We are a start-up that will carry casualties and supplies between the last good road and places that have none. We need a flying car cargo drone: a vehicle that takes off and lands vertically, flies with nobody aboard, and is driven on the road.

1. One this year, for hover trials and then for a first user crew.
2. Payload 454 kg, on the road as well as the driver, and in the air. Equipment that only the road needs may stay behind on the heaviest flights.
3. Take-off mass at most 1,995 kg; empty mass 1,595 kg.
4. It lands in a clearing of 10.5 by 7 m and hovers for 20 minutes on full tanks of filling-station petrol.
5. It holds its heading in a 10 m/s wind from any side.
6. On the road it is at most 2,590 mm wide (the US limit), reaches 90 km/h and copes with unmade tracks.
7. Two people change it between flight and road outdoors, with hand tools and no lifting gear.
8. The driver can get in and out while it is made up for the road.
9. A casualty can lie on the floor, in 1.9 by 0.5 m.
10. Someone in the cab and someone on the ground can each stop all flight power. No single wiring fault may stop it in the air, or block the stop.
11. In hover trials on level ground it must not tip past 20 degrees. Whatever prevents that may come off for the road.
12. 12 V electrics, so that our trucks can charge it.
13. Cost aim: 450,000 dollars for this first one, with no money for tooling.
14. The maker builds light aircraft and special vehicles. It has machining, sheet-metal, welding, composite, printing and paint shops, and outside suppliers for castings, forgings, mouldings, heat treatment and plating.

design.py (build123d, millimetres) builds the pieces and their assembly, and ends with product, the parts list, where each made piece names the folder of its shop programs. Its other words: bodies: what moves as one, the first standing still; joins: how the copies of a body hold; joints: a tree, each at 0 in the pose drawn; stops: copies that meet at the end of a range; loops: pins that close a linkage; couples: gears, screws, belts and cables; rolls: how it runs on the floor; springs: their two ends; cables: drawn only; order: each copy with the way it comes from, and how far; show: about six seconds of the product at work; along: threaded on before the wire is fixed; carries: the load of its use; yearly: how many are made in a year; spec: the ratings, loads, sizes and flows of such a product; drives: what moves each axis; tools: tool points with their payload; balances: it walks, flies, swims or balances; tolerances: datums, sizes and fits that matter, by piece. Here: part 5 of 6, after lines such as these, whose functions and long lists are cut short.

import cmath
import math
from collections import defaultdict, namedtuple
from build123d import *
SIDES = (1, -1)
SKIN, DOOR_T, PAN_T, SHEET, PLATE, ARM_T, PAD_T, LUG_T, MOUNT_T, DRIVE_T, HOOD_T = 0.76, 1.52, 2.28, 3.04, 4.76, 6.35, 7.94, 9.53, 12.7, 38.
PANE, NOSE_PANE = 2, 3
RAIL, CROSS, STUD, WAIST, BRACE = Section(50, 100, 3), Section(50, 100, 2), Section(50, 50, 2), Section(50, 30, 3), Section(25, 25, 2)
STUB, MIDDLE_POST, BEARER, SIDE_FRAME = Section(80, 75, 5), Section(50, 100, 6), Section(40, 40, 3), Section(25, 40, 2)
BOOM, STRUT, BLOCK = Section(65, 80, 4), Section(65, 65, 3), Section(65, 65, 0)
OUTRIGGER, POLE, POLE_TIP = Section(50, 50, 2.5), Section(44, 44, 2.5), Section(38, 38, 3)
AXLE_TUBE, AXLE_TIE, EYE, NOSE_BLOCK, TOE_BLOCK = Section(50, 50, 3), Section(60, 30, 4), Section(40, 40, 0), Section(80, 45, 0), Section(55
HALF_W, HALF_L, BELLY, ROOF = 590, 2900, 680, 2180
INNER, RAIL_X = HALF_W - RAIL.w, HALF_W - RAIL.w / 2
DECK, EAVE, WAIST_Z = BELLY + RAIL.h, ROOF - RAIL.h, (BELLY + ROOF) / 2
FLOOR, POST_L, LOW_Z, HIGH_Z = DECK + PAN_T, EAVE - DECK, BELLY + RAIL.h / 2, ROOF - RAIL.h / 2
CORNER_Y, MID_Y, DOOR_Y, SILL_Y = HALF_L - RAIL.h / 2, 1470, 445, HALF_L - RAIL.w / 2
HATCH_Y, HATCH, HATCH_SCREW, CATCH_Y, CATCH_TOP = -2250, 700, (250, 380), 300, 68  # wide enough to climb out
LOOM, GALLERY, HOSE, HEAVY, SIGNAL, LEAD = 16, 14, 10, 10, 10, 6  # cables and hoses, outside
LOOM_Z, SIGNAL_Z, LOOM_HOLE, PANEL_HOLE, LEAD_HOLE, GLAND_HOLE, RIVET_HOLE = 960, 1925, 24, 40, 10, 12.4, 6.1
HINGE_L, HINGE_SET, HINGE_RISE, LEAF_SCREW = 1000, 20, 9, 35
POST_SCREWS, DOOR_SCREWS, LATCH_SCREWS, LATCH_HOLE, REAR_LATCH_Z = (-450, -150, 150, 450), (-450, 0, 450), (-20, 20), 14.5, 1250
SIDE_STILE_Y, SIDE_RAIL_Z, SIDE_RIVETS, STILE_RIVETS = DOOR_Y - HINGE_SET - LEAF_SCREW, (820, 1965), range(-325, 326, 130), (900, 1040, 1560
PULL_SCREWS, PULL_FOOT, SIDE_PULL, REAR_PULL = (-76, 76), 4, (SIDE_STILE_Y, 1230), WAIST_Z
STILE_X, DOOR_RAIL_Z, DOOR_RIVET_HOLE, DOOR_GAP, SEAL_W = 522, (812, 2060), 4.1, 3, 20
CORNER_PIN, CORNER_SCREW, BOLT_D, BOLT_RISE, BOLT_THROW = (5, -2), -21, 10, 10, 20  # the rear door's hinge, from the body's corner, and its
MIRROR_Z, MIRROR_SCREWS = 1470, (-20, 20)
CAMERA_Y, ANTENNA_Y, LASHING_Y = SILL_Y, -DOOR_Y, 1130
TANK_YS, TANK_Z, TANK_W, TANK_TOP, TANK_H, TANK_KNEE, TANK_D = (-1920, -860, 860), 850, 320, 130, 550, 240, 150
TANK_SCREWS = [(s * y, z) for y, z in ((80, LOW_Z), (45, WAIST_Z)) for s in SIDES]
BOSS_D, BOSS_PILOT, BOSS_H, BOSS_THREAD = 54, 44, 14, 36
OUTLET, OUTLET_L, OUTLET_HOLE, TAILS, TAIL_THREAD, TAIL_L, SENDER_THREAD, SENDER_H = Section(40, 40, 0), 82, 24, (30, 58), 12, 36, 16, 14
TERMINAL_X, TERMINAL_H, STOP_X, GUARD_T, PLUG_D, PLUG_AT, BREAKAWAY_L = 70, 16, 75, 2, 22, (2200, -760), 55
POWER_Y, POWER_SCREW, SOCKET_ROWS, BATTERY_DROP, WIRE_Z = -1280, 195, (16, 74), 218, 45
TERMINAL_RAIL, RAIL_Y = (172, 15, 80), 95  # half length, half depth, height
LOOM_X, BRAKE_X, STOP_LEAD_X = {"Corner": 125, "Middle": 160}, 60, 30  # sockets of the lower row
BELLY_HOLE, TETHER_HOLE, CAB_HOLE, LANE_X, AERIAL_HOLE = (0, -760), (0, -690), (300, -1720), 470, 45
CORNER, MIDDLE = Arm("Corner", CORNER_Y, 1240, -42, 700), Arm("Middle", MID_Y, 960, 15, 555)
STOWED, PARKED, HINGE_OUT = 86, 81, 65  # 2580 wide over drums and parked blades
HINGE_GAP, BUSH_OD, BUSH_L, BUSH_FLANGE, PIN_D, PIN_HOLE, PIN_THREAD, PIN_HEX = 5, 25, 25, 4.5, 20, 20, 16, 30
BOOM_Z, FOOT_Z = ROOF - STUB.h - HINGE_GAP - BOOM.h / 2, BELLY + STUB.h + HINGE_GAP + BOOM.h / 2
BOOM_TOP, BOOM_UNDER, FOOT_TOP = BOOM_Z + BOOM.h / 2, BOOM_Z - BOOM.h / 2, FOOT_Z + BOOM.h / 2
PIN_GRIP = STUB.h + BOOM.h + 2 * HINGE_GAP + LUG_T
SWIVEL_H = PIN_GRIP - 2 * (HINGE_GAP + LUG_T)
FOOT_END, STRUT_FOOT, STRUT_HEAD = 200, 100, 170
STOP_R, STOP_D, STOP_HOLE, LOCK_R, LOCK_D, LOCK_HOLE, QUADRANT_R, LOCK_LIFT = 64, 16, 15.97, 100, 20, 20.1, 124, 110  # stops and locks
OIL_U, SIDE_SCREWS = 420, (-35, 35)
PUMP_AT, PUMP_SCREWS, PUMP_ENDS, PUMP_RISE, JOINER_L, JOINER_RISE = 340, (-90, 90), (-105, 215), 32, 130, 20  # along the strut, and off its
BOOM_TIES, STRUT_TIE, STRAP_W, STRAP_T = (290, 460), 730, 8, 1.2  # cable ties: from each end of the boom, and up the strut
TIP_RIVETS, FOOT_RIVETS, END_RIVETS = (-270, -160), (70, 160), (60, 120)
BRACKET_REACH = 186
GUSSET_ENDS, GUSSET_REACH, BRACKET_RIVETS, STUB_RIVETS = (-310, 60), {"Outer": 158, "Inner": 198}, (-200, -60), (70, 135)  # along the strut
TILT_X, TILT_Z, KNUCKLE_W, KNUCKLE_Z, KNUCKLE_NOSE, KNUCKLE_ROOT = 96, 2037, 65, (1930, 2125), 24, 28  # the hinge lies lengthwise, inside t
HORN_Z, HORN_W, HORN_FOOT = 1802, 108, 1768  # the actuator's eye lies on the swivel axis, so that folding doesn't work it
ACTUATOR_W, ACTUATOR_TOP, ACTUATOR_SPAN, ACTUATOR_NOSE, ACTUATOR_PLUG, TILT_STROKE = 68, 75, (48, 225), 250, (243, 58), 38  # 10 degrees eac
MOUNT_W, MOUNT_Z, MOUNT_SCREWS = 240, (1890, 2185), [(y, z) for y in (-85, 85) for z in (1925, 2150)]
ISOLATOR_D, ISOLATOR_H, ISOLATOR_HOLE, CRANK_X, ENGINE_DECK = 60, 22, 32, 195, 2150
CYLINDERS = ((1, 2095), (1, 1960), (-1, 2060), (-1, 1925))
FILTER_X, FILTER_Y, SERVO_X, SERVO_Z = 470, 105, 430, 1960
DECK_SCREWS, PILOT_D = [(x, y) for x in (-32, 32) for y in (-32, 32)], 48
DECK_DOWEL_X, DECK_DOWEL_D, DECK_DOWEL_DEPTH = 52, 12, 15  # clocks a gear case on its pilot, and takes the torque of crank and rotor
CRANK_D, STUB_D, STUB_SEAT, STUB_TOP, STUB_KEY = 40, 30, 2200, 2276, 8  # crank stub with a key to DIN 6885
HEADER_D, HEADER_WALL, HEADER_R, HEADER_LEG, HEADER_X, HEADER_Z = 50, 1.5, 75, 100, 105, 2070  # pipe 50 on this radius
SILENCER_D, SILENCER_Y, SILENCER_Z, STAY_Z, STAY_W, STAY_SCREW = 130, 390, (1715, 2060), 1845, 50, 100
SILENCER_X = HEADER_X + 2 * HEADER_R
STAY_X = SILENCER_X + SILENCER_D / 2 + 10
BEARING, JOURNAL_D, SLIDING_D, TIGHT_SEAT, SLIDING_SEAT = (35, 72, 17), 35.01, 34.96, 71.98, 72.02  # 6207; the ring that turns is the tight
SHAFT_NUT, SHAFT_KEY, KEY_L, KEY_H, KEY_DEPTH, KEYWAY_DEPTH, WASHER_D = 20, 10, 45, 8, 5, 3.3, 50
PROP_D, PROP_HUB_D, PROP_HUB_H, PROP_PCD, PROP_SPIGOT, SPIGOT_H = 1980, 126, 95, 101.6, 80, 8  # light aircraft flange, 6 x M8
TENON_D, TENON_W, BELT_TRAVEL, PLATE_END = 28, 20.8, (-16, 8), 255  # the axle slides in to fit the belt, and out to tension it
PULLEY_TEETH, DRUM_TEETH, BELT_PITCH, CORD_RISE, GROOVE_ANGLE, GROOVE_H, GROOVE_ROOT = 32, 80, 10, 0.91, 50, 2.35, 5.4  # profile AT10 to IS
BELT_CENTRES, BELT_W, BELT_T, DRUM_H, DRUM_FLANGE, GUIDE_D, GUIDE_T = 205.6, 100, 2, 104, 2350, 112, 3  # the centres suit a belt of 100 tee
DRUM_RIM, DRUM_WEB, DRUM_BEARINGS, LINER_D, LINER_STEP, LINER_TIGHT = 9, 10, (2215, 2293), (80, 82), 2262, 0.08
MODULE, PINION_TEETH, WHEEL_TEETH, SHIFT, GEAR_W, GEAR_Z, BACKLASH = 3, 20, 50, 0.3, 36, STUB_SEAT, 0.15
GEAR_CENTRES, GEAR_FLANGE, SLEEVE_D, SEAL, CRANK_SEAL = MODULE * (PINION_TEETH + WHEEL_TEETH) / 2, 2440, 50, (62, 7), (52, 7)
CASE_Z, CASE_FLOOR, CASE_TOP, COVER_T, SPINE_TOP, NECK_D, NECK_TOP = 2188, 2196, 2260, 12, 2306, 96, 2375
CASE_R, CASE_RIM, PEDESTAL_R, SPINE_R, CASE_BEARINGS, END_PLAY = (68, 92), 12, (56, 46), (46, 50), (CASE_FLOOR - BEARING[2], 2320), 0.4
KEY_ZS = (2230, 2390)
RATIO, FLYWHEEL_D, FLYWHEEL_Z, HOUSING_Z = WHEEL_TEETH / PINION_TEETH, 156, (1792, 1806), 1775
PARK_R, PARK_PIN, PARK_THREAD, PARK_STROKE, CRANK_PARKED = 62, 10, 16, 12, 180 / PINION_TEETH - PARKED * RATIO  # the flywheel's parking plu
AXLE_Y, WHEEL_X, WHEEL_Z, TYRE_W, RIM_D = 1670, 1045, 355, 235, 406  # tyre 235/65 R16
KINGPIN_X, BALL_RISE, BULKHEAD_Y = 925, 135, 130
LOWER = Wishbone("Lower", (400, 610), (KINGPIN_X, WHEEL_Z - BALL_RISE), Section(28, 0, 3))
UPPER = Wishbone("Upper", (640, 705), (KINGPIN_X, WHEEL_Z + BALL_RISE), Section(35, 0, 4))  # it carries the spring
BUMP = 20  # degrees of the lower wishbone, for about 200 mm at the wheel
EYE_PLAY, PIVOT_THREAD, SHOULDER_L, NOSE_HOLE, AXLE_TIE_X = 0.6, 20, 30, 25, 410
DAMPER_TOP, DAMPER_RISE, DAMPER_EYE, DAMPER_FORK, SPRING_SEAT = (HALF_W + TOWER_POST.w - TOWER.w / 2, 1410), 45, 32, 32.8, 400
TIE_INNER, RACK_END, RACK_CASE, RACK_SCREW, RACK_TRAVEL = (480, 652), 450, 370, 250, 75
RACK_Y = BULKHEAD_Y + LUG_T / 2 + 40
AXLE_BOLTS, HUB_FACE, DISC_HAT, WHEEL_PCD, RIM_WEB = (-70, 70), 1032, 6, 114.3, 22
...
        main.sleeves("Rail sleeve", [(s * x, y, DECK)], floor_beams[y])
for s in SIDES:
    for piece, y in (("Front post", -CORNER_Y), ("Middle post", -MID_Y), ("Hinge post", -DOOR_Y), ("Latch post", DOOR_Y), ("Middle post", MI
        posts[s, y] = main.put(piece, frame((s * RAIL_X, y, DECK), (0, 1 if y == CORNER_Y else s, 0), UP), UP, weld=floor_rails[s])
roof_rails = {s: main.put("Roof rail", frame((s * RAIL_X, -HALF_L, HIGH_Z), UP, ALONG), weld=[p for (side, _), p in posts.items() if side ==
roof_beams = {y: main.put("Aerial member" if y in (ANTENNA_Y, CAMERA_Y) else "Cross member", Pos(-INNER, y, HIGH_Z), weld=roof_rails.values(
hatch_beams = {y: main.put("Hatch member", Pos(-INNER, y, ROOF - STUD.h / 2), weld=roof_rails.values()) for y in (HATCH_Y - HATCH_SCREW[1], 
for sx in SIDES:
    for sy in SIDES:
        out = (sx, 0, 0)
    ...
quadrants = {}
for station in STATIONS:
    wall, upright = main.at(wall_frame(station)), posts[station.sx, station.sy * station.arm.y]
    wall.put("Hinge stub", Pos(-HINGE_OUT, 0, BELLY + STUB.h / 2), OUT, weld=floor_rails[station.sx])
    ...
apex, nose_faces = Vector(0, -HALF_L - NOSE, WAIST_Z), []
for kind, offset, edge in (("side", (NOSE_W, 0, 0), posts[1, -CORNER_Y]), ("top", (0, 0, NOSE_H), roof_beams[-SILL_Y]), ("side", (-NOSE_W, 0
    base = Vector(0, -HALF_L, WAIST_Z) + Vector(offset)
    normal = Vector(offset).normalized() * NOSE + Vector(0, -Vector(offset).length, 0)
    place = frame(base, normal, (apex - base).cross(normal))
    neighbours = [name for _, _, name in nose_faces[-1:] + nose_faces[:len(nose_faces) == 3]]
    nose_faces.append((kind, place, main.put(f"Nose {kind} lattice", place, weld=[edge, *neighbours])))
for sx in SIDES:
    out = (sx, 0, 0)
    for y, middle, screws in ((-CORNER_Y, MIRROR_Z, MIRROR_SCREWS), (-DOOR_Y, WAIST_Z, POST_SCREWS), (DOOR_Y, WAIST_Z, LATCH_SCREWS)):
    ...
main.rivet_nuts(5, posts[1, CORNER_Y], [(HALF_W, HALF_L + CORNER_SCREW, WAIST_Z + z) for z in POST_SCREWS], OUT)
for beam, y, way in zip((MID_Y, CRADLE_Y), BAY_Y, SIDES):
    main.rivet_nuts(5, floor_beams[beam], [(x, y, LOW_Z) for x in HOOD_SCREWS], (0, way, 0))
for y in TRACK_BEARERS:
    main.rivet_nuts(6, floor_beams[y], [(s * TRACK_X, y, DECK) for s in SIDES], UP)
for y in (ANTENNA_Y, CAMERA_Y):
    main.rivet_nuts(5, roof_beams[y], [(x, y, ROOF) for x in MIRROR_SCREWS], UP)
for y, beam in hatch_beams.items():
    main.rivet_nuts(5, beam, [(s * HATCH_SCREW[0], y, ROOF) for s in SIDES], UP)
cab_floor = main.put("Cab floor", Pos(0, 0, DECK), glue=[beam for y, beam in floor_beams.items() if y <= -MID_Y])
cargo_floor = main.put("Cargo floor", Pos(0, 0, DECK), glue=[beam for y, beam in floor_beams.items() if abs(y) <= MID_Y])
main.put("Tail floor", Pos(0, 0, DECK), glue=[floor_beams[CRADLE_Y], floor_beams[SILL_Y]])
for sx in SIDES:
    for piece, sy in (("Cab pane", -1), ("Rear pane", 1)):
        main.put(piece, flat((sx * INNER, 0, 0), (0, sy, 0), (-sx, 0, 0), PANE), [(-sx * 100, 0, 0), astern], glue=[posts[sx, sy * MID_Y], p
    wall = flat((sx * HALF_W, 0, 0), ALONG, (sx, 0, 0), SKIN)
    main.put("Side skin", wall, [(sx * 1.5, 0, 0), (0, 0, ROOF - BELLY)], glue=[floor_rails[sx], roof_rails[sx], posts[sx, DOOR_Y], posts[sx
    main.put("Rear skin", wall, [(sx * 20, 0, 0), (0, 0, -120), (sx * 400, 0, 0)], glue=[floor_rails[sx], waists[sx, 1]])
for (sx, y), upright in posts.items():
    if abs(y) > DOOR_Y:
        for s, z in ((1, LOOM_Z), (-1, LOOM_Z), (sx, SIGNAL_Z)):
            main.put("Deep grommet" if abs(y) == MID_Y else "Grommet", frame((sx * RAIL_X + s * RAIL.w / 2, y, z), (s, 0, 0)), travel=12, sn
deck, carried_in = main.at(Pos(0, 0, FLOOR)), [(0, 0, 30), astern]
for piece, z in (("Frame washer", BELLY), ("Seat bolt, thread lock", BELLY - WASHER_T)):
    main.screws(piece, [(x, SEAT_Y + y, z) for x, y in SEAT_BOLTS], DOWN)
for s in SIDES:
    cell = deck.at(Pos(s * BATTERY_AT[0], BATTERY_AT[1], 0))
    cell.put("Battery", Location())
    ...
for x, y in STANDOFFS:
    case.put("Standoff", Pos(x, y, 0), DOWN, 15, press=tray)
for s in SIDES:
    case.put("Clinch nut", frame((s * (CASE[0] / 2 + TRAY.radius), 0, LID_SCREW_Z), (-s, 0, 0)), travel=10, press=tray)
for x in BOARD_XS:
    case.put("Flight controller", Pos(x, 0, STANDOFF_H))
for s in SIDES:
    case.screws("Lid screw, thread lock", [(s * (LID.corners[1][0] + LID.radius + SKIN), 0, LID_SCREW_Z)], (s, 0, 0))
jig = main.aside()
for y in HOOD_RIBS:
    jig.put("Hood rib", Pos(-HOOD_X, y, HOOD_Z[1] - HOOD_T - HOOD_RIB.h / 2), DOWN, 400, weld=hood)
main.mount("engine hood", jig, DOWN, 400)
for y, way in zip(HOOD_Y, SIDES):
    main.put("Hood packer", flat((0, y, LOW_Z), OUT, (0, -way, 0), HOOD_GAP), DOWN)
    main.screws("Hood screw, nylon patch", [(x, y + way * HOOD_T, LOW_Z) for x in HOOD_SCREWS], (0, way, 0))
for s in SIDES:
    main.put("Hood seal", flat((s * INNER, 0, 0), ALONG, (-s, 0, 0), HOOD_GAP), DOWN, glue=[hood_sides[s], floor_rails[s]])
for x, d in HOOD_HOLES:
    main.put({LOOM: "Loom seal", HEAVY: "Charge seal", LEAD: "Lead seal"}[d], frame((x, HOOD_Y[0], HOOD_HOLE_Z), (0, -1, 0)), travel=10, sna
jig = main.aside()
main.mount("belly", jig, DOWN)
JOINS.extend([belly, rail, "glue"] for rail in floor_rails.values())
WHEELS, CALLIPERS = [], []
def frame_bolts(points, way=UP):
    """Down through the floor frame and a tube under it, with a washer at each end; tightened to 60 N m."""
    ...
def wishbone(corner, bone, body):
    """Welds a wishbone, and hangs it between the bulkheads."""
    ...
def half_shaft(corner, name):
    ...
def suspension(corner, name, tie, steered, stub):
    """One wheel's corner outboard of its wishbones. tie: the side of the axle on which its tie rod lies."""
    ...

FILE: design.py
for sy, end in ((-1, "front"), (1, "rear")):
    axle = main.aside(Pos(0, sy * AXLE_Y, 0) * Rot(0, 0, 90 - 90 * sy))  # +y points to the nearer end of the vehicle
    plates = {s: axle.put("Bulkhead", flat((0, s * (BULKHEAD_Y - LUG_T / 2), 0), OUT, (0, s, 0), LUG_T), UP) for s in SIDES}
    tube_z, outer_face, outputs = BELLY - AXLE_TUBE.h / 2, BULKHEAD_Y + LUG_T / 2, {}
    corners = {s: (axle.at(Rot(0, 0, 90 - 90 * s)), f"{end} {'port' if s * sy > 0 else 'starboard'}") for s in SIDES}
    for s in SIDES:
        tube = axle.put("Axle tube", frame((s * RAIL_X, -AXLE_TUBE_L / 2, tube_z), UP, ALONG), weld=plates.values())
        axle.sleeves("Axle sleeve", [(s * RAIL_X, y, BELLY) for y in AXLE_BOLTS], tube)
        axle.put("Axle tie", frame((s * AXLE_TIE_X, -AXLE_TUBE_L / 2, BELLY - AXLE_TIE.h / 2), UP, ALONG), weld=plates.values())
    if sy > 0:
        for s in SIDES:
            tube = axle.put("Cradle rail", frame((s * CRADLE_X, outer_face, tube_z), UP, ALONG), weld=plates[1])
            axle.sleeves("Axle sleeve", [(s * CRADLE_X, y - AXLE_Y, BELLY) for y in (*ENGINE_FEET, CRADLE_Y)], tube)
            axle.put("Toe block", frame((s * (RACK_END - TOE_L), outer_face + TOE_BLOCK.w / 2, TIE_INNER[1]), (0, 0, s), (s, 0, 0)), ALONG, weld=plates[1])
        feet = [(s * CRADLE_X, y - AXLE_Y) for s in SIDES for y in ENGINE_FEET]
        power = axle.aside()
        motor, _, *flanges = power.unit([("Road engine", Pos(0, -AXLE_Y, 0)), ("Alternator", Pos(0, -AXLE_Y, 0) * frame(ALTERNATOR_AT, (0, -1, 0))),
                                         *[("Transaxle output", frame((0, 0, JOINT_IN[1]), (s, 0, 0), (0, s, 0)), f"rear {side} drive") for s, side in ((1, "port"), (-1, "starboard"))]], UP, 200)
        # Each foot is caught between two rubbers on a through bolt, so that the axle's torque only ever squeezes them
        for z, way in ((ENGINE_FOOT_Z, DOWN), (ENGINE_FOOT_Z + MOUNT_T, UP)):
            power.screws("Isolator", [(x, y, z) for x, y in feet], way)
        axle.screws("Mount washer", [(x, y, BELLY) for x, y in feet], UP)
        axle.mount("road engine", power, UP, 200)
        under, over = BELLY - AXLE_TUBE.h, ENGINE_FOOT_Z + MOUNT_T + ISOLATOR_H
        axle.screws("Engine bolt", [(x, y, under) for x, y in feet], DOWN)
        for piece, z in (("Mount washer", over), ("Lock nut M10", over + PLATE)):
            for x, y in feet:
                axle.put(piece, Pos(x, y, z), [(0, 0, 25), (2 * x, 0, 0)])
        outputs = dict(zip(SIDES, flanges))
        DRIVES += [{"joint": f"rear {side} drive", "by": [motor, outputs[s]], "rated": 600, "peak": 1200, "speed": 5040, "brake": True} for s, side in ((1, "port"), (-1, "starboard"))]
    yokes = {s: half_shaft(*corners[s]) for s in outputs}
    for tie, (corner, name) in corners.items():
        for bone in (LOWER, UPPER):
            for s in SIDES:
                corner.put("Pivot bush", frame((bone.pivot[0], s * (BULKHEAD_Y - LUG_T / 2), bone.pivot[1]), (0, -s, 0)), travel=25, press=plates[s * tie])
            wishbone(corner, bone, f"{name} {bone.name.lower()} wishbone")
    if sy < 0:
        middle, behind = (0, RACK_Y, TIE_INNER[1]), axle.at(Rot(0, 0, 180))
        rack = behind.unit([("Steering rack", Pos(middle)), ("Rack bar", Pos(middle), "steering")], ALONG)
        behind.screws("Rack screw, thread lock", [(s * RACK_SCREW, outer_face - LUG_T, TIE_INNER[1]) for s in SIDES], (0, -1, 0))
        behind.joint("steering", "slide", "frame", middle, OUT, range=[-RACK_TRAVEL, RACK_TRAVEL])
        DRIVES.append({"joint": "steering", "by": rack, "rated": 5000, "peak": 8000, "speed": 100})
    for s in SIDES:
        suspension(*corners[s], s * sy, "frame" if sy > 0 else "steering", yokes.get(s))
    main.mount(f"{end} axle", axle, DOWN, 700)
    for s in SIDES:
        frame_bolts([(s * RAIL_X, sy * AXLE_Y + y) for y in AXLE_BOLTS], [(0, 0, 470 if sy > 0 else 185), (-s * sy * 200, 0, 0)])
frame_bolts([(s * CRADLE_X, CRADLE_Y) for s in SIDES])

ROLLING = []
for spinning, axis, place, name, low, top in WHEELS:
    damper, corner = main.at(axis), main.at(place)
    body, stem, spring = damper.unit([("Damper body", Location(), f"{name} damper"), ("Damper rod", Location(), f"{name} damper rod"), ("Coil spring", Pos(0, 0, SPRING_SEAT), f"{name} damper")], OUT)
    corner.pivots("Tower bolt", [top], ALONG)
    corner.at(body=f"{name} upper wishbone").pivots("Damper bolt", [low], ALONG)
    SPRINGS.append({"copy": spring, "from": [f"{name} damper", damper.point((0, 0, SPRING_SEAT))], "to": [f"{name} damper rod", damper.point((0, 0, SPRING_TOP))]})
    STOPS += [{"joint": f"{name} lower wishbone", "at": at, "between": [body, stem]} for at in (0, BUMP)]
    hub = Bench(spinning.place, spinning.body, main.steps)
    _, tyre = hub.unit([("Rim", Location()), ("Tyre", Location())], UP, 250)
    hub.screws("Wheel nut", [(x, y, HUB_FACE + DISC_HAT + RIM_WEB) for x, y in bolt_circle(WHEEL_PCD, 5)], UP)
    ROLLING.append([f"{name} wheel", tyre])

# ---- Outriggers

for sy, end in ((-1, "front"), (1, "rear")):
    jig = main.aside(Rot(0, 0, 90 - 90 * sy))
    tube = jig.put("Outrigger bar", Pos(-OUTRIGGER_L / 2, SILL_Y + 2 * OUTRIGGER_SET, BELLY - OUTRIGGER.h / 2))
    jig.sleeves("Outrigger sleeve", [(s * OUTRIGGER_BOLT, SILL_Y + OUTRIGGER_SET, BELLY) for s in SIDES], tube)
    for s in SIDES:
        doubler = Vector(s * OUTRIGGER_BOLT, SILL_Y + 2 * OUTRIGGER_SET + OUTRIGGER.w / 2, BELLY - OUTRIGGER.h / 2)
        jig.put("Outrigger doubler", flat(doubler, OUT, ALONG, SHEET), ALONG)
        jig.screws("Doubler rivet", [doubler + Vector(x, SHEET, 0) for x in DOUBLER_RIVETS], ALONG)
    main.mount(f"{end} outrigger", jig, DOWN)
    frame_bolts([(s * OUTRIGGER_BOLT, sy * (SILL_Y + OUTRIGGER_SET)) for s in SIDES], [(0, 0, 195), (0, -sy * 150, 0)])
    for sx, side in ((1, "port"), (-1, "starboard")):
        pole, swivel, wheel = main.at(Pos(0, sy * (SILL_Y + 2 * OUTRIGGER_SET), 0) * Rot(0, 0, 90 - 90 * sx)), f"{end} {side} castor", f"{end} {side} castor wheel"
        pole.put("Outrigger pole", Pos(POLE_X[0], 0, POLE_Z), OUT, 270)
        pole.bolts("Pole bolt", "Lock nut M8", [(POLE_BOLT, 0, BELLY)], UP, OUTRIGGER.h)
        tip = pole.aside()
        tip.sleeves("Tip sleeve", [(CASTOR_X, 0, TIP_Z + POLE_TIP.h / 2)], tip.put("Outrigger tip", Pos(TIP_X[0], 0, TIP_Z)))
        pole.mount(f"{end} {side} outrigger tip", tip, OUT, 220)
        pole.bolts("Tip bolt", "Lock nut M8", [(TIP_BOLT, 0, POLE_Z + POLE.h / 2)], UP, POLE.h)
        stem, centre = Pos(CASTOR_X, 0, CASTOR_Z + CASTOR_DROP), (CASTOR_X + CASTOR_TRAIL, 0, CASTOR_Z)
        pole.unit([("Castor stem", stem), ("Castor fork", stem, swivel), ("Castor wheel", frame(centre, ALONG), wheel), ("Castor tyre", frame(centre, ALONG), wheel)], DOWN, 70)
        pole.screws("Lock nut M12", [(CASTOR_X, 0, TIP_Z + POLE_TIP.h / 2)], UP)
        pole.joint(swivel, "hinge", "frame", stem.position, UP)
        pole.joint(wheel, "hinge", swivel, centre, ALONG)

# ---- Doors


def door_pull(grip, stile):
    grip.rivet_nuts(6, stile, [(x, 0, 0) for x in PULL_SCREWS], UP)
    grip.put("Door pull", Location())
    grip.screws("Plate screw, thread lock", [(x, 0, PULL_FOOT) for x in PULL_SCREWS], UP)


def side_leaf(door, face, along, out):
    middle, back = face - out * SIDE_FRAME.h / 2, face - out * SIDE_FRAME.h
    stiles = [door.put(piece, frame(middle + Vector(0, s * SIDE_STILE_Y, SIDE_STILE_Z), out, UP)) for piece, s in (("Side hinge stile", -1), ("Side latch stile", 1))]
    rails = [door.put("Side door rail", frame(middle + Vector(0, -SIDE_RAIL_L / 2, z), out, along), weld=stiles) for z in SIDE_RAIL_Z]
    leaf = door.put("Side door", flat(face, along, out, SHEET), out, glue=stiles + rails)
    door.screws("Door rivet", [face + out * SHEET + Vector(0, y, z) for y, z in FRAME_RIVETS], out)
    door.put("Door pane", flat(face, along, -out, PANE), -out, glue=leaf)
    for side, way in ((face + out * SHEET, out), (back, -out)):
        door_pull(door.at(frame(side + Vector(0, *SIDE_PULL), way, UP)), stiles[1])
    return stiles[0]


for side, sx in (("port", 1), ("starboard", -1)):
    name, face, along, out, hand = f"{side} door", Vector(sx * (HALF_W + SKIN), 0, 0), Vector(ALONG), Vector(sx, 0, 0), -sx
    at_hinge = frame(face + along * (HINGE_SET - DOOR_Y) + Vector(0, 0, WAIST_Z), out.cross(along), out)
    at_latch = frame(face + along * DOOR_Y + Vector(0, 0, WAIST_Z), out, along.cross(out))
    door = main.aside(body=name)
    leaf = side_leaf(door, face, along, out)
    door.at(at_hinge).rivet_nuts(5, leaf, [(SHEET, LEAF_SCREW, z) for z in DOOR_SCREWS], OUT)
    hinge = door.at(at_hinge).unit([("Hinge leaf", Location(), "frame"), ("Hinge flap", Location())], OUT)
    door.at(at_hinge).screws("Panel screw, nylon patch", [(SHEET + 3, LEAF_SCREW, z) for z in DOOR_SCREWS], OUT)
    main.mount(name, door, out, 110)
    main.at(at_hinge).screws("Panel screw, nylon patch", [(3, -HINGE_SET, z) for z in POST_SCREWS], OUT)
    jamb = main.at(at_latch)
    latch = jamb.unit([(f"{side.title()} latch base", Location()), ("Side latch handle", Location(), f"{name} latch")], UP, 140)
    jamb.screws("Panel screw, nylon patch", [(z, 0, 3) for z in LATCH_SCREWS], UP)
    for part, turn in (("Inside handle", 0), ("Lock nut M6", 180)):
        main.put(part, at_latch * Pos(0, 0, SIDE_LATCH_IN - LEVER_T) * Rot(turn, 0, 0), [-out * 60, -along * 300, (0, 0, 1100)], body=f"{name} latch")
    jamb.joint(f"{name} latch", "hinge", "frame", (0, 0, 0), (0, 0, hand), range=[0, 90], holds_by=latch)
    STOPS += [{"joint": f"{name} latch", "at": at, "between": latch} for at in (0, 90)]
    main.at(at_hinge).joint(name, "hinge", "frame", (HINGE_RISE, 0, 0), DOWN, range=[0, 100], after={f"{name} latch": 90}, holds_by=hinge)

door, ahead, face = main.aside(body="rear door"), (0, -1, 0), HALF_L + DOOR_GAP
stiles = [door.put(piece, frame((s * STILE_X, face - BRACE.h / 2, STILE_Z), ahead, UP)) for piece, s in (("Hinge stile", 1), ("Latch stile", -1))]
rails = [door.put("Door rail", Pos(-DOOR_RAIL_L / 2, face - BRACE.h / 2, z), ALONG, weld=stiles) for z in DOOR_RAIL_Z]
at_hinge = Pos(HALF_W, HALF_L, WAIST_Z)
hinge = door.unit([("Corner leaf", at_hinge, "frame"), ("Corner flap", at_hinge)], OUT)
JOINS.append([hinge[1], stiles[0], "weld"])
panel = door.put("Rear door", flat((0, face, 0), OUT, ALONG, DOOR_T), ALONG, glue=stiles + rails)
door.put("Door seal", flat((0, face, 0), OUT, ahead, DOOR_GAP), ahead, glue=panel)
grip, at_bolt = door.at(frame((-STILE_X, face - BRACE.h, REAR_PULL), ahead, UP)), frame((-STILE_X, face - BRACE.h, REAR_LATCH_Z), ahead, OUT)
door.at(at_bolt).rivet_nuts(5, stiles[1], [(0, y, 0) for y in LATCH_SCREWS], UP)
door_pull(grip, stiles[1])
main.mount("rear door", door, ALONG, 110)
main.at(at_hinge).screws("Panel screw, nylon patch", [(3, CORNER_SCREW, z) for z in POST_SCREWS], OUT)
jamb = main.at(at_bolt, "rear door")
latch = jamb.unit([("Bolt barrel", Location()), ("Door bolt", Location(), "rear door bolt")], [(25, 0, 0), (0, 0, 200), (0, 1100, 0)])
jamb.screws("Panel screw, nylon patch", [(0, y, 3) for y in LATCH_SCREWS], UP)
main.at(at_hinge).joint("rear door", "hinge", "frame", (*CORNER_PIN, 0), DOWN, range=[0, 100], after={"rear door bolt": BOLT_THROW}, holds_by=hinge)
jamb.joint("rear door bolt", "slide", "rear door", (0, 0, BOLT_RISE), OUT, range=[0, BOLT_THROW], holds_by=latch)
STOPS += [{"joint": "rear door bolt", "at": at, "between": latch} for at in (0, BOLT_THROW)]

# ---- Mirrors, roof and nose glazing

for sx in SIDES:
    out = (sx, 0, 0)
    main.put("Mirror", frame((sx * HALF_W, -CORNER_Y, MIRROR_Z), out, UP))
    main.screws("Panel screw, nylon patch", [(sx * (HALF_W + 3), -CORNER_Y, MIRROR_Z + z) for z in MIRROR_SCREWS], out)
_, roof_skin, skylight = (main.put(piece, Pos(0, 0, ROOF), glue=roof_rails.values()) for piece in ("Cab skylight", "Roof skin", "Rear skylight"))
main.put("Drip cap", Pos(0, 0, ROOF + PANE + SKIN) * Rot(0, 180, 0), UP, glue=skylight)
main.put("Roof grommet", Pos(0, ANTENNA_Y + AERIAL_HOLE, ROOF + SKIN), travel=10, snap=roof_skin)
main.put("Pane grommet", Pos(0, CAMERA_Y - AERIAL_HOLE, ROOF + PANE), travel=10, snap=skylight)
for piece, y, z in (("Antenna", ANTENNA_Y, ROOF + SKIN), ("Camera", CAMERA_Y, ROOF + PANE + SKIN)):
    main.put(piece, Pos(0, y, z))
    main.screws("Panel screw, nylon patch", [(x, y, z + 3) for x in MIRROR_SCREWS], UP)
roof = main.at(Pos(0, 0, ROOF + PANE))
rim, lid, catch = roof.unit([("Hatch frame", Pos(0, HATCH_Y, 0)), ("Hatch lid", Pos(0, HATCH_Y, 0), "hatch"), ("Hatch catch", Pos(0, HATCH_Y + CATCH_Y, 0), "hatch catch")], UP)
roof.screws("Panel screw, nylon patch", [(a * HATCH_SCREW[0], HATCH_Y + b * HATCH_SCREW[1], 3) for a in SIDES for b in SIDES], UP)
roof.joint("hatch", "hinge", "frame", (0, HATCH_Y - HATCH / 2 - 14, 25), OUT, range=[0, 100], after={"hatch catch": 90}, holds_by=[rim, lid])
roof.joint("hatch catch", "hinge", "hatch", (0, HATCH_Y + CATCH_Y, 13), UP, range=[0, 90], holds_by=[lid, catch])
STOPS += [{"joint": "hatch catch", "at": at, "between": [lid, catch]} for at in (0, 90)]
for kind, place, lattice in nose_faces:
    main.put(f"Nose {kind} pane", place * Pos(0, 0, SHEET), glue=lattice)
main.put("Nose cap", frame(apex, (0, -1, 0), OUT), travel=150, glue=[name for _, _, name in nose_faces])


# ---- Arms and engine units


def hinge_pin(bench, u, head, piece="Hinge pin", grip=PIN_GRIP):
    bench.put(piece, Pos(u, 0, head), travel=grip + 40)
    bench.put("Hinge washer", frame((u, 0, head - grip), DOWN), travel=35)
    bench.screws("Hinge nut", [(u, 0, head - grip - 3)], DOWN)


def strut_frame(arm):
    """In the strut's middle at the pump: x runs up the strut, and z out of its outer face."""
    (u, z), lean = up_strut(arm, PUMP_AT), strut_rise(arm)[1]
    return frame((u, 0, z), (cos(lean), 0, -sin(lean)), (sin(lean), 0, cos(lean)))


def weld_bracket(jig, prop, away):
    """The lobes are welded round a spacer, and drilled in line."""
    (end, up, along, square), side = bracket_axes(away), Vector(0, away, 0)
    root = end - side * BRACKET_REACH
    bench = jig.aside()
    stub = bench.put("Bracket stub", mitred(end, root, -square), side)
    bench.put("Inner lobe", flat(end - square * DAMPER_FORK, along, -square, PAD_T, up), up, weld=stub)
    bench.put("Outer lobe", flat(end, along, square, PAD_T, up), side, weld=stub)
    jig.mount(f"{jig.body} bracket", bench, side)
    JOINS.append([stub, prop, "weld"])
    faces = [Vector(ALONG).cross(up) * s for s in SIDES]
    for name, face in zip(GUSSET_REACH, faces):
        jig.put(f"{name} gusset", flat(root + face * STRUT.w / 2, up, face, SHEET, side), face, weld=[prop, stub])
    for face in faces:
        jig.screws("Strut rivet", [root + face * (STRUT.w / 2 + SHEET) + up * x + side * y for x, y in GUSSET_RIVETS], face)


def weld_arm(jig, station):
    arm, away = station.arm, -station.hand  # away: the side that faces outward when stowed
    beam = jig.put(f"{arm.name} boom", Pos(BLOCK.w / 2, 0, BOOM_Z))
    prop = jig.put(f"{arm.name} strut", mitred((STRUT_FOOT, 0, FOOT_TOP), (arm.length - STRUT_HEAD, 0, BOOM_UNDER), UP), DOWN, weld=beam)
    foot = jig.put("Foot", Pos(BLOCK.w / 2, 0, FOOT_Z), DOWN, weld=prop)
    seats = (("Hinge block", 0, BOOM_TOP, BOOM.h, beam), ("Hinge block", 0, FOOT_TOP, BOOM.h, foot), ("Swivel block", arm.length, BOOM_TOP, SWIVEL_H, beam))
    blocks = [jig.put(piece, frame((u, 0, top), ALONG, DOWN), weld=tube) for piece, u, top, _, tube in seats]
    for s in SIDES:
        cheek, side = flat((0, s * BOOM.w / 2, 0), OUT, (0, s, 0), SHEET), (0, s, 0)
        jig.put(f"{arm.name} tip gusset", cheek, side, weld=[beam, prop, blocks[2]])
        jig.put(f"{arm.name} foot gusset", cheek, side, weld=[foot, prop, blocks[1]])
        for piece, points in (("Gusset rivet", [(arm.length + u, BOOM_Z) for u in TIP_RIVETS] + [(u, FOOT_Z) for u in FOOT_RIVETS]), ("Strut rivet", [up_strut(arm, along) for along in strut_rivets(arm)])):
            jig.screws(piece, [(u, s * (BOOM.w / 2 + SHEET), z) for u, z in points], side)
    if arm is CORNER:
        weld_bracket(jig, prop, away)
    for solid, (_, u, top, height, tube) in zip(blocks, seats):
        bush = "Foot bush" if tube is foot else "Hinge bush"
        jig.put(bush, Pos(u, 0, top), travel=40, press=solid)
        jig.put(bush, frame((u, 0, top - height), DOWN), travel=40, press=solid)
    for piece, middle in (("Oil tank", OIL_U), ("Regulator", arm.regulator)):
        for u in SIDE_SCREWS:
            jig.put("Arm sleeve", frame((middle + u, -BOOM.w / 2, BOOM_Z), UP, ALONG), ALONG, 80, glue=beam)
        jig.put(piece, Pos(middle, away * BOOM.w / 2, BOOM_Z) * Rot(0, 0, 90 - 90 * away), (0, away, 0))
        jig.screws("Arm screw, thread lock", [(middle + u, -away * BOOM.w / 2, BOOM_Z) for u in SIDE_SCREWS], (0, -away, 0))
    outer, side = jig.at(strut_frame(arm)), jig.at(strut_frame(arm) * Rot(90 * away, 0, 0))
    rows = ((outer, PUMP_SCREWS), (side, SIDE_SCREWS))
    for bench, xs in rows:
        for x in xs:
            bench.put("Arm sleeve", frame((x, 0, -STRUT.w / 2), ALONG, UP), UP, 80, glue=prop)
    outer.unit([("Fuel pump", Pos(0, 0, STRUT.w / 2)), ("Fuel filter", frame((0, 0, STRUT.w / 2 + PUMP_RISE), OUT))], UP)
    side.put("Loom joiner", Pos(0, 0, STRUT.w / 2))
    for bench, xs in rows:
        bench.screws("Arm screw, thread lock", [(x, 0, -STRUT.w / 2) for x in xs], DOWN)
    for piece, place, tube in (*(("Boom tie", Pos(u, 0, BOOM_Z), beam) for u in (BOOM_TIES[0], arm.length - BOOM_TIES[1])), ("Strut tie", strut_frame(arm) * Pos(STRUT_TIE - PUMP_AT, 0, 0) * Rot(180, 0, 0), prop)):
        tie = jig.copy(piece, place)
        jig.steps.append({"put": [tie], "in_place": "tied"})
        JOINS.append([tie, tube, "tie"])
    return beam


def bearing(bench, z, inner_body, outer_body, way):
    return bench.unit([("Bearing inner", Pos(0, 0, z), inner_body), ("Bearing outer", Pos(0, 0, z), outer_body)], way, 150)


def pulley_flange(end):
    end.put("Pulley flange", Location())
    end.screws("Flange screw, thread lock", [(x, y, GUIDE_T) for x, y in GUIDE_SCREWS], UP)


def belt_drive(unit, station, rotor, crank):
    drive, turning = unit.at(Pos(CRANK_X, 0, 0)), Pos(BELT_CENTRES, 0, 0) * Rot(0, 0, station.phase)
    base = drive.aside()
    base.put("Drive plate", Location())
    base.put("Drum axle", Pos(BELT_CENTRES, 0, 0), travel=80)
    base.screws("Draw screw, nylon patch", [(PLATE_END, 0, DRAW_Z)], OUT)
    base.put("Shaft washer", frame((BELT_CENTRES, 0, ENGINE_DECK), DOWN), travel=40)
    base.screws("Shaft nut", [(BELT_CENTRES, 0, ENGINE_DECK - PLATE)], DOWN)
    drive.mount(f"{station.name} drive plate", base, UP, 150)
    drive.screws("Drive plate screw, thread lock", [(x, y, DRIVE_TOP) for x, y in DECK_SCREWS], UP)
    bench = unit.aside(crank_frame(station), crank)
    pulley = bench.put("Crank pulley", Location())
    pulley_flange(bench.at(Pos(0, 0, STUB_SEAT) * Rot(180, 0, 0)))
    drive.mount(f"{station.name} pulley", bench, UP)
    bench = drive.aside(turning)
    drum = bench.put("Drum", Location(), body=rotor)
    liner = bench.put("Drum liner", Location(), travel=160, body=rotor, press=drum)
    rings = [bearing(bench, DRUM_BEARINGS[0], unit.body, rotor, DOWN)]
    bench.put("Bearing spacer", Pos(0, 0, DRUM_BEARINGS[0] + BEARING[2]), travel=140)
    rings.append(bearing(bench, DRUM_BEARINGS[1], unit.body, rotor, UP))
    JOINS.extend([outer, liner, "press"] for _, outer in rings)
    drive.mount(f"{station.name} drum", bench, UP, 160)
    drive.at(turning).put("Shaft washer", Pos(0, 0, AXLE_TOP))
    drive.at(turning).screws("Shaft nut", [(0, 0, AXLE_TOP + PLATE)], UP)
    belt = drive.put("Belt", Location(), travel=180)  # with the axle slid in, the flywheel locked and the drum at its parked angle
    pulley_flange(unit.at(crank_frame(station) * Pos(0, 0, STUB_SEAT + DRUM_H), crank))
    COUPLES.append({"follows": crank, "drive": rotor, "ratio": DRUM_TEETH / PULLEY_TEETH, "between": [pulley, drum], "belt": belt})
    return Pos(CRANK_X, 0, DRUM_FLANGE) * turning


def crank_frame(station):
    """Belt and gears are timed so that the flywheel's hole meets its plunger when the blades are parked."""
    return Pos(CRANK_X, 0, 0) * Rot(0, 0, CRANK_PARKED + to_parked(station) * (-RATIO if station.belt else RATIO))


def gear_drive(unit, station, rotor, crank):
    drive, turning = unit.at(Pos(CRANK_X, 0, 0)), Pos(GEAR_CENTRES, 0, 0) * Rot(0, 0, station.phase)
    bench = drive.aside()
    case = bench.put("Gear case", Location())
    bench.put("Crank seal", frame((0, 0, CASE_FLOOR), DOWN), UP, press=case)  # its lip and spring face the oil
    bench.screws("Oil plug", [(OIL_PLUG_X, 0, z) for z in OIL_PLUG_ZS], OUT)
    for x, y in COVER_DOWELS:
        bench.put("Case dowel", Pos(x, y, CASE_TOP - DOWEL_DEPTH), travel=25, press=case)
    bench.put("Deck dowel", Pos(DECK_DOWEL_X, 0, ENGINE_DECK - DECK_DOWEL_DEPTH), DOWN, 25, press=case)
    drive.mount(f"{station.name} gear case", bench, UP, 150)
    for piece, z in (("Bonded seal", CASE_SCREW_Z), ("Case screw, thread lock", CASE_SCREW_Z + BONDED_T)):
        drive.screws(piece, [(x, y, z) for x, y in DECK_SCREWS], UP)
    bench, shaft_line = drive.aside(turning, rotor), drive.at(turning, rotor)
    shaft = bench.put("Rotor shaft", Location())
    keys = [frame((JOURNAL - KEY_DEPTH, 0, z), OUT, UP) for z in KEY_ZS]
    bench.put("Key", keys[0], travel=15)
    wheel = bench.put("Gear wheel", Location(), travel=280)
    bench.put("Bearing spacer", Pos(0, 0, WHEEL_TOP), travel=220)
    rings = [bearing(bench, z, rotor, unit.body, way) for z, way in zip(CASE_BEARINGS, (DOWN, UP))]
    JOINS.extend([inner, shaft, "press"] for inner, _ in rings)
    bench.put("Key", keys[1], travel=15)
    drive.mount(f"{station.name} rotor shaft", bench, UP, 100)
    bench = unit.aside(crank_frame(station), crank)
    pinion = bench.put("Pinion", Location())
    inner, _ = bench.unit([("Pinion bearing inner", Pos(0, 0, PINION_RING_Z)), ("Pinion bearing outer", Pos(0, 0, PINION_RING_Z), unit.body)], UP, 30)
    JOINS.append([inner, pinion, "press"])
    drive.mount(f"{station.name} pinion", bench, UP, 100)
    clamp_crank(drive, crank)
    cover = drive.put("Gear cover", Location(), travel=220)
    drive.screws("Cover screw, thread lock", [(x, y, CASE_TOP + COVER_T) for x, y in COVER_SCREWS], UP)
    drive.screws("Breather", [(0, 0, SPINE_TOP)], UP)
    drive.put("Shaft seal", Pos(GEAR_CENTRES, 0, NECK_TOP - SEAL[1]), press=cover)
    shaft_line.put("Rotor flange", Location(), travel=150)
    shaft_line.put("Shaft washer", Pos(0, 0, SHAFT_TOP))
    shaft_line.screws("Shaft nut", [(0, 0, SHAFT_TOP + PLATE)], UP)
    COUPLES.append({"follows": crank, "drive": rotor, "ratio": -WHEEL_TEETH / PINION_TEETH, "between": [pinion, wheel]})
    return Pos(CRANK_X, 0, GEAR_FLANGE) * turning


def clamp_crank(drive, crank):
    drive.put("Thick washer", Pos(0, 0, CLAMP_Z), body=crank)
    drive.screws("Crank screw, thread lock", [(0, 0, CLAMP_Z + PLATE)], UP, crank)


def swivel_fork(bench, station, lug, back):
    lock = bench.put(f"{station.arm.name} quadrant", Rot(0, 0, 180) * level(BOOM_TOP + HINGE_GAP, station.hand), (-1, 0, 0), weld=back)
    bench.put(lug, Rot(0, 0, 180) * level(BOOM_TOP - SWIVEL_H - HINGE_GAP - LUG_T, 1), (-1, 0, 0), weld=back)
    return lock


def fixed_mount(mount, station):
    return swivel_fork(mount, station, "Clevis lug", mount.put("Mount plate", flat((HINGE_OUT, 0, 0), ALONG, OUT, MOUNT_T)))


def tilting_mount(mount, station):
    plate = mount.put("Tilt plate", flat((HINGE_OUT, 0, 0), ALONG, OUT, MOUNT_T))
    for s in SIDES:
        mount.put("Tilt cheek", flat((0, s * CHEEK_Y, 0), OUT, (0, s, 0), LUG_T), OUT, weld=plate)
        mount.put("Horn lug", flat((0, 0, HORN_Z + s * DAMPER_FORK / 2), ALONG, (0, 0, s), PAD_T, (-1, 0, 0)), (-1, 0, 0), weld=plate)
    fork = mount.aside(body=f"{station.name} engine")
    knuckle = fork.put("Tilt knuckle", flat((0, -KNUCKLE_W / 2, 0), OUT, ALONG, KNUCKLE_W))
    lock = swivel_fork(fork, station, "Swivel lug", knuckle)
    for s in SIDES:
        fork.put("Hinge bush", frame((TILT_X, s * KNUCKLE_W / 2, TILT_Z), (0, s, 0)), travel=40, press=knuckle)
    mount.mount(f"{station.name} knuckle", fork, (-1, 0, 0), 80)
    hinge_pin(mount.at(frame((TILT_X, 0, TILT_Z), ALONG, UP)), 0, TILT_GRIP / 2, "Tilt pin", TILT_GRIP)
    return lock


def tilt_actuator(hung, station):
    """Pins the actuator between the lobes."""
    away, case, stem = -station.hand, f"{station.name} tilt actuator", f"{station.name} tilt rod"
    (horn, lobes), square = actuator_eyes(away), bracket_axes(away)[3]
    way = (lobes - horn).normalized()
    upright, rolled = (frame(horn, z - way * z.dot(way), way) for z in (Vector(UP), square))
    *pair, _, _ = hung.unit([("Tilt actuator", upright, case), ("Tilt rod", rolled, stem), ("Tilt ball", Pos(horn), engine_body(station)), ("Tilt ball", frame(lobes, square))], -way, 80)
    hung.pivots("Tilt bolt", [lobes], square)
    DRIVES.append({"joint": case, "by": pair, "rated": 3500, "peak": 5000, "speed": 40, "brake": True})
    STOPS.extend({"joint": case, "at": s * TILT_STROKE, "between": pair} for s in SIDES)
    return hung.at(upright, case)


def close_tilt(hung, station):
    """Pins the actuator to the engine's foot."""
    (horn, lobes), tilt, case, stem = actuator_eyes(-station.hand), engine_body(station), f"{station.name} tilt actuator", f"{station.name} tilt rod"
    unit = main.at(engine_frame(station), tilt)
    unit.pivots("Tilt bolt", [(0, 0, HORN_Z)], DOWN)
    unit.joint(tilt, "hinge", f"{station.name} engine", (TILT_X, 0, TILT_Z), ALONG)
    hung.joint(stem, "ball", hung.body, lobes, horn - lobes)
    hung.joint(case, "slide", stem, lobes, horn - lobes, range=[-TILT_STROKE, TILT_STROKE])
    hung.loop(case, tilt, horn, UP, type="ball")

def engine_unit(unit, station):
    rotor, crank, throttle = (f"{station.name} {part}" for part in ("rotor", "crank", "throttle"))
    mount, servo_seat = unit.aside(), frame((SERVO_X, 0, SERVO_Z), OUT, UP)
    lock = (tilting_mount if station.arm is CORNER else fixed_mount)(mount, station)
    for x, way in ((HINGE_OUT + MOUNT_T, OUT), (HINGE_OUT, (-1, 0, 0))):
        mount.screws("Isolator", [(x, y, z) for y, z in MOUNT_SCREWS], way)
    engine, shaft, *_ = unit.unit([("Lift engine", Location()), ("Crankshaft", crank_frame(station), crank), ("Intake", Location()), ("Throttle spindle", servo_seat * Pos(20, 0, 0), throttle),
                                   *[("Air filter", frame((FILTER_X, s * FILTER_Y, z), OUT, ALONG)) for s, z in CYLINDERS]], UP)
    unit.mount(f"{station.name} mount", mount, (-1, 0, 0), 60)
    for piece, x in (("Mount washer", HINGE_OUT - ISOLATOR_H), ("Mount screw, thread lock", HINGE_OUT - ISOLATOR_H - PLATE)):
        unit.screws(piece, [(x, y, z) for y, z in MOUNT_SCREWS], (-1, 0, 0))
    park, boss = f"{station.name} rotor lock", unit.at(Pos(CRANK_X, -PARK_R, HOUSING_Z))
    plunger = boss.unit([("Plunger body", Location()), ("Plunger pin", Location(), park)], DOWN, 40)
    boss.joint(park, "slide", unit.body, (0, 0, 0), UP, range=[0, PARK_STROKE], after={rotor: to_parked(station)}, holds_by=plunger)
    STOPS.extend({"joint": park, "at": at, "between": plunger} for at in (0, PARK_STROKE))
    servo = unit.at(servo_seat)
    pair = servo.unit([("Throttle servo", Location()), ("Throttle shaft", Pos(20, 0, 0), throttle)], UP)
    servo.screws("Servo screw, thread lock", [(s * 48, 0, 4) for s in SIDES], UP)
    servo.joint(throttle, "hinge", unit.body, (20, 0, 0), UP, range=[-60, 20])
    for s, piece in ((1, "Left silencer"), (-1, "Right silencer")):
        exhaust = unit.aside(Pos(0, s * SILENCER_Y, 0))
        can, _ = exhaust.unit([(piece, Pos(SILENCER_X, 0, 0)), ("Silencer band", Pos(SILENCER_X, 0, STAY_Z + 33))], UP)
        loop = exhaust.put("Exhaust loop", Pos(HEADER_X, 0, HEADER_Z), travel=40, weld=can)
        exhaust.put("Exhaust clamp", Pos(HEADER_X, 0, HEADER_Z + 20) * Rot(0, 0, 90 - 90 * s), DOWN, 60, clamp=[loop, engine])
        unit.mount(f"{station.name} {piece.lower()}", exhaust, UP, 470)
    unit.put("Silencer stay", flat((STAY_X, 0, STAY_Z), ALONG, OUT, SHEET), DOWN)
    unit.screws("Stay screw, thread lock", [(STAY_X + SHEET, s * y, STAY_Z) for s in SIDES for y in (STAY_SCREW, SILENCER_Y)], OUT)
    flange = (belt_drive if station.belt else gear_drive)(unit, station, rotor, crank)
    if station.belt:
        clamp_crank(unit.at(Pos(CRANK_X, 0, 0)), crank)
    hub, hand = unit.at(flange, rotor), "CCW blade" if station.belt else "CW blade"
    hub.unit([("Propeller hub", Location()), *[(hand, Pos(0, 0, 50) * Rot(0, 0, a)) for a in (0, 180)]], UP)
    hub.screws("Propeller screw, thread lock", [(x, y, PROP_HUB_H) for x, y in PROP_SCREWS], UP)
    hub.joint(rotor, "hinge", unit.body, (0, 0, 0), UP)
    unit.joint(crank, "hinge", unit.body, (CRANK_X, 0, STUB_SEAT), UP)
    DRIVES.extend([{"joint": rotor, "by": [engine, shaft], "rated": 270, "peak": 290, "speed": 15600}, {"joint": throttle, "by": pair, "rated": 2, "peak": 4, "speed": 530}])
    return lock


def stowing(station):
    """The settings of one station's joints when it is stowed."""
    angle = STOWED - station.arm.open
    return {f"{station.name} fold lock": LOCK_LIFT, f"{station.name} swivel lock": LOCK_LIFT, f"{station.name} engine": angle, f"{station.name} arm": angle}


actuators = {}
for station in STATIONS:
    arm, name = station.arm, station.name
    fold, swivel = f"{name} arm", f"{name} engine"
    jig, hung = main.aside(arm_frame(station), fold), main.at(arm_frame(station), fold)
    beam = weld_arm(jig, station)
    hung.mount(fold, jig, OUT, 200)
    hinge_pin(main.at(wall_frame(station)), 0, ROOF)
    if arm is CORNER:
        hinge_pin(main.at(wall_frame(station)), 0, BELLY + PIN_GRIP)
    else:  # the tower stands over this pin, so it goes in from below
        hinge_pin(main.at(wall_frame(station) * Rot(180, 0, 0)), 0, -BELLY)
    if arm is CORNER:
        actuators[station] = tilt_actuator(hung, station)
    unit = main.aside(engine_frame(station), engine_body(station))
    lock = engine_unit(unit, station)
    hung.mount(swivel, unit, OUT, 200)
    hinge_pin(main.at(engine_frame(station), swivel), 0, BOOM_TOP + HINGE_GAP + LUG_T)
    pins = [hung.put("Stop pin", Pos(STOP_R, 0, BOOM_TOP - 90), DOWN, 110, press=beam), hung.put("Stop pin", Pos(arm.length - STOP_R, 0, BOOM_UNDER), UP, 110, press=beam)]
    locks = []
    for u, z, body in ((LOCK_R, BOOM_TOP, f"{name} fold lock"), (arm.length - LOCK_R, BOOM_TOP + HINGE_GAP + LUG_T, f"{name} swivel lock")):
        locks.append(hung.put("Lock pin", Pos(u, 0, z), body=body))
        hung.joint(body, "slide", fold, (u, 0, z), UP, range=[0, LOCK_LIFT], comes_out=True)
    span = [0, STOWED - arm.open]
    before = {joint: value for joint, value in stowing(station).items() if joint != fold}
    before.update({f"{s.name} rotor": to_parked(s) for s in STATIONS if s.sx == station.sx})
    if arm is CORNER:
        before.update(stowing(next(s for s in STATIONS if (s.arm, s.sx, s.sy) == (MIDDLE, station.sx, station.sy))))
    hung.joint(fold, "hinge", "frame", (0, 0, BOOM_Z), (0, 0, station.hand), range=span, after=before, holds_by=[locks[0], quadrants[station]])
    hung.joint(swivel, "hinge", fold, (arm.length, 0, BOOM_Z), (0, 0, -station.hand), range=span, after={f"{name} swivel lock": LOCK_LIFT}, holds_by=[locks[1], lock])
    STOPS += [{"joint": joint, "at": at, "between": pair} for joint, pair in ((fold, [pins[0], quadrants[station]]), (swivel, [pins[1], lock])) for at in span]
    if arm is CORNER:
        close_tilt(hung, station)


# ---- Fuel tanks

# Each tank's lower ports, fore and aft, are the gallery's, except the rear tank's aft one; that one and the upper ports feed the engines
PORTS = ((("Check valve", "Port plug"), ("Port plug", "Fuel cock")), (("Check valve", "Port plug"), ("Fuel cock", "Fuel cock")), (("Check valve", "Check valve"), ("Fuel cock", "Check valve")))
for sx in SIDES:
    for y, ports in zip(TANK_YS, PORTS):
        wall_x = HALF_W + SKIN * (abs(y) < MID_Y)
        tank = main.aside(frame((sx * (wall_x + PAN_T + TANK_D), y, TANK_Z), (-sx, 0, 0), (0, -sx, 0)))
        pan = tank.put("Tank pan", Location())
        neck, sump = frame((0, TANK_H + TANK_EDGE, TANK_D / 2), ALONG, OUT), tank.at(frame((0, -TANK_EDGE, TANK_D / 2), (-sx, 0, 0), (0, -1, 0)))
        tank.put("Tank boss", neck, travel=20, weld=pan)
        sump.put("Tank outlet", Location(), OUT, weld=pan)
        tank.put("Tank back", Pos(0, 0, TANK_D), weld=pan)
        tank.put("Filler cap", neck * Pos(0, 0, BOSS_H), travel=30)
        sump.put("Level sender", frame((OUTLET_L, 0, 0), OUT), travel=TANK_H + 20)
        for x, fittings in zip(TAILS, ports):
            for s, piece in zip((-1, 1), fittings):
                sump.put(piece, frame((x, 0, s * OUTLET.h / 2), (0, 0, s), (-s * sx, 0, 0)), travel=25)
        main.mount(f"tank {sx} {y}", tank, [(sx * 5, 0, 0), (0, 0, 42), (sx * 150, 0, 0)])
        main.screws("Plate screw, thread lock", [(sx * (wall_x + PAN_T), y + dy, z) for dy, z in TANK_SCREWS], (sx, 0, 0))
main.put("Tether plug", frame((*PLUG_AT, PLUG_D / 2), OUT), UP)

# ================================================================ Cables and hoses
# They are tied to the frame and struts every 300 mm. Most ties, and the plugs at engines, callipers and rack, are left out

BOX_FRONT, BOX_BACK = (POWER_Y - s * (RAIL_Y + TERMINAL_RAIL[1]) for s in SIDES)
LANE, UPPER_LANE = (FLOOR + z for z in SOCKET_ROWS)
OUTLET_Z, WALL_X, HOSE_X, HOSE_Z, UNDER = TANK_Z - TANK_EDGE, HALF_W + 11, HALF_W + 14, 895, BELLY - 12
FEED_Z, GALLERY_Z = (OUTLET_Z - z for z in TAILS)
SENDER_Z, PLUG_X = OUTLET_Z - OUTLET_L - SENDER_H, STAY_X + 80


def cable(d, finish, *runs):
    """runs: a bench, then the corners that it carries, each (x, y, z) or (x, y, z, radius). The last corner before another body is a point that the cable bends through."""
    corners = [(bench.body, Vector(bench.point(p[:3])), p[3] if len(p) > 3 else 3.5 * d) for bench, *points in runs for p in points]
    through, last = [], len(corners) - 1
    for k, (body, here, radius) in enumerate(corners):
        a, b = here - corners[max(k - 1, 0)][1], corners[min(k + 1, last)][1] - here
        if k in (0, last):
            marks = [(here, a + b)]
        elif corners[k + 1][0] != body or a.get_angle(b) < 1:
            marks = [(here, a.normalized() + b.normalized())]
        else:
            back = min(radius * math.tan(math.radians(a.get_angle(b)) / 2), a.length * (0.9 if k == 1 else 0.48), b.length * (0.9 if k == last - 1 else 0.48))
            marks = [(here - a.normalized() * back, a), (here + b.normalized() * back, b)]
        through += [[body, [round(c, 2) for c in p], [round(c, 4) for c in way.normalized()]] for p, way in marks]
    CABLES.append({"d": d, "finish": finish, "through": through})


def on_side(sx, points):
    return [(sx * x, *rest) for x, *rest in points]


def at_outlet(tank, y, z):
    """A point in the plane of a port tank's outlet, so far behind it."""
    return HALF_W + SKIN * (abs(TANK_YS[tank]) < MID_Y) + PAN_T + TANK_D / 2, TANK_YS[tank] + y, z


def tail(tank, way, z, length):
    """A hose leaves one of an outlet's tails."""
    return [at_outlet(tank, way * y, z) for y in (OUTLET.h / 2 + TAIL_L, length)]


def loom_inside(station):
    """From the power plate along the floor to the outer side of the station's post."""
    y, corner, start = station.sy * station.arm.y, station.arm is CORNER, LOOM_X[station.arm.name]
    lane = LANE_X + 20 * (not corner)
    if station.sy > 0:
        turn, over = BOX_BACK + 60 + 20 * corner, HOOD_Z[1] + LOOM / 2 + 1
        along = [(lane, MID_Y - 70, LANE), (lane, MID_Y - 70, over), (lane, CRADLE_Y + 20, over), (lane, y - 110, LOOM_Z - 130), (lane, y, LOOM_Z - 130)] if corner else [(lane, y, LANE)]
        way = [(start, BOX_BACK, LANE), (start, turn, LANE), (lane, turn, LANE), *along]
    else:
        turn = -MID_Y - 80 * corner
        way = [(start, BOX_FRONT, LANE), (start, turn, LANE), *[(lane, turn, LANE)] * corner, (lane, y, LANE)]
    return on_side(station.sx, way + [(lane, y, LOOM_Z), (HALF_W + 8, y, LOOM_Z)])


def hose_outside(station):
    """From the nearest tank along the wall to the station's post."""
    post = station.sy * (station.arm.y - 130)
    if (station.arm, station.sy) == (CORNER, 1):  # behind the middle arm's foot
        return on_side(station.sx, tail(2, 1, GALLERY_Z, 130) + [(WALL_X, TANK_YS[2] + 260, GALLERY_Z), (WALL_X, post - 300, GALLERY_Z), (HOSE_X, post - 120, HOSE_Z), (HOSE_X, post, HOSE_Z)])
    tank = 0 if station.arm is CORNER else 1 + (station.sy > 0)
    return on_side(station.sx, tail(tank, station.sy, FEED_Z, 190) + [(HOSE_X, TANK_YS[tank] + station.sy * 330, HOSE_Z), (HOSE_X, post, HOSE_Z)])


for station in STATIONS:
    arm, away, reach_u = station.arm, -station.hand, station.arm.length
    wall, boom_side, unit = main.at(wall_frame(station)), main.at(arm_frame(station), f"{station.name} arm"), main.at(engine_frame(station), engine_body(station))
    beside, lift = STRUT.w / 2 + JOINER_RISE, STRUT.w / 2 + PUMP_RISE

    def by_pump(along, off, y, *radius):
        u, z = up_strut(arm, PUMP_AT + along, off)
        return u, away * y, z, *radius

    def by_strut(z, off, y, radius):
        return on_strut(arm, z, off)[0], away * y, z, radius

    cable(LOOM, "black rubber", (main, *loom_inside(station)), (wall, (0, 0, LOOM_Z)), (boom_side, (90, away * beside, LOOM_Z + 10), by_pump(-150, 0, beside), by_pump(-JOINER_L / 2, 0, beside)))
    joiner, to_engine = by_pump(JOINER_L / 2, 0, beside), (unit, (PLUG_X, away * 50, 1470, 170), (PLUG_X, away * 50, 1760))
    if arm is CORNER:
        cable(LOOM, "black rubber", (boom_side, joiner, by_strut(1400, 0, beside, 90), by_strut(1480, 62, beside, 90), by_strut(1760, 62, beside, 70), (reach_u - 150, away * 20, 1580, 90), (reach_u, 0, 1590)), to_engine)
        (plug, z), wide = ACTUATOR_PLUG, beside + 4
        cable(HEAVY, "black rubber", (actuators[station], (plug, 0, z), (plug + 25, 0, z + 8)),
              (boom_side, (reach_u - 380, away * wide, 1985, 60), (arm.regulator + 30, away * wide, 1985, 50), by_strut(1620, -58, wide, 60), by_pump(45, -58, beside), by_pump(45, -14, beside)))
    else:
        cable(LOOM, "black rubber", (boom_side, joiner, by_strut(1780, 0, beside, 90), (reach_u, 0, 1600)), to_engine)
    cable(4, "black rubber", (boom_side, by_pump(58, 14, beside), by_pump(58, lift, beside), by_pump(58, lift, 23)))
    x, y, under, past = INNER + 14, station.sy * arm.y, BOOM_UNDER - SIGNAL / 2 - 0.5, -away * (BOOM.w / 2 + 14)
    cable(SIGNAL, "black rubber", (main, *on_side(station.sx, [(x, y, LOOM_Z), (x, y, SIGNAL_Z), (HALF_W + 40, y, SIGNAL_Z)])), (wall, (0, 0, SIGNAL_Z)),
          (boom_side, (130, 0, SIGNAL_Z, 80), (230, 0, under, 80), (reach_u - 410, 0, under), (reach_u - 360, past, 1900), (reach_u - 150, past, 1710, 80), (reach_u, 0, 1680)),
          (unit, (120, 0, 1600, 80), (PLUG_X - 25, -30, 1600, 80), (PLUG_X - 25, -30, 1800)))
    cable(4, "black rubber", (unit, *[(x, -PARK_R, z) for x, z in ((CRANK_X + 12, HOUSING_Z - 12), (STAY_X + 20, HOUSING_Z - 12), (STAY_X + 20, 1808), (STAY_X + 45, 1808))]))
    close = BOOM.w / 2 + 9
    cable(LEAD, "black rubber", (boom_side, (arm.regulator, away * close, BOOM_Z - 30), (arm.regulator, away * close, 1860), by_strut(1620, -45, close, 60), by_pump(58, -45, beside), by_pump(58, -14, beside)))
    cable(HOSE, "black rubber", (main, *hose_outside(station)), (wall, (0, 0, HOSE_Z)),
          (boom_side, (30, away * 50, HOSE_Z), by_pump(-240, lift + 25, 50), by_pump(-155, lift, 0), by_pump(PUMP_ENDS[0], lift, 0)))
    cable(HOSE, "black rubber", (boom_side, by_pump(PUMP_ENDS[1], lift, 0), by_pump(PUMP_ENDS[1] + 60, lift, 0), by_pump(PUMP_ENDS[1] + 160, 42, 0), by_strut(1580, 42, 0, 100), (reach_u, 0, 1510)),
          (unit, (PLUG_X, -away * 50, 1520, 140), (PLUG_X, -away * 50, 1760)))
    oil_y = away * (BOOM.w / 2 + 42)
    behind = -away * (BOOM.w / 2 + 32)  # the corner's oil line keeps clear of the actuator
    to_swivel = [(OIL_U + 220, behind, 1930, 80), (reach_u - 230, behind, 1860, 80), (reach_u - 100, behind / 2, 1730, 60), (reach_u, 0, 1720)] if arm is CORNER else [(reach_u - 190, oil_y, 1890, 80), (reach_u, 0, 1780)]
    cable(LEAD, "black rubber", (boom_side, (OIL_U, oil_y, BOOM_Z - 50), (OIL_U, oil_y, 1940, 50), *to_swivel),
          (unit, (CRANK_X - 45, 0, 1660, 40), (CRANK_X - 45, 0, HOUSING_Z)))
    cable(4, "#e8501e plastic", (unit, (FILTER_X + 5, 0, SERVO_Z - 40), (FILTER_X + 5, 0, 1840), (FILTER_X + 5, 50, 1840), (SERVO_X + 10, 50, 1840)))
    for s, z in CYLINDERS:  # ignition leads
        x, low = (PLUG_X + 15, 1620) if z > 2000 else (PLUG_X - 20, 1690)
        cable(7, "black rubber", (unit, (CRANK_X + 10, s * 295, z), (x, s * 295, z, 60), (x, s * 295, low, 75), (x, s * 125, low, 75), (x, s * 125, 1840), (x, s * 80, 1840)))

for place, carrier, side in CALLIPERS:
    corner = main.at(place)
    (x, y, _), (hole_x, hole_y) = corner.point((LANE_X, side * 50, 0)), CAB_HOLE
    if y < 0:
        inside = [(BRAKE_X, BOX_FRONT, LANE), (BRAKE_X, -1600, LANE), (hole_x, -1600, FLOOR + 45), (hole_x, hole_y, FLOOR + 45), (hole_x, hole_y, DECK - 50), (LANE_X, y, DECK - 50)]
    else:
        turn, lane = BOX_BACK + 98, LANE_X - 20
        inside = [(BRAKE_X, BOX_BACK, LANE), (BRAKE_X, turn, LANE), (lane, turn, LANE), (lane, MID_Y - 250, LANE), (HOOD_HOLE_X, MID_Y - 100, HOOD_HOLE_Z), (HOOD_HOLE_X, MID_Y + 80, HOOD_HOLE_Z), (LANE_X, y, HOOD_HOLE_Z - 40)]
    cable(LEAD, "black rubber", (main, *on_side(math.copysign(1, x), inside)), (corner, (LANE_X, side * 50, 600), (620, side * 55, 590)),
          (corner.at(body=carrier), (810, side * 100, WHEEL_Z + 40), (860, side * 140, WHEEL_Z), (UPRIGHT_OUT, side * 140, WHEEL_Z)))
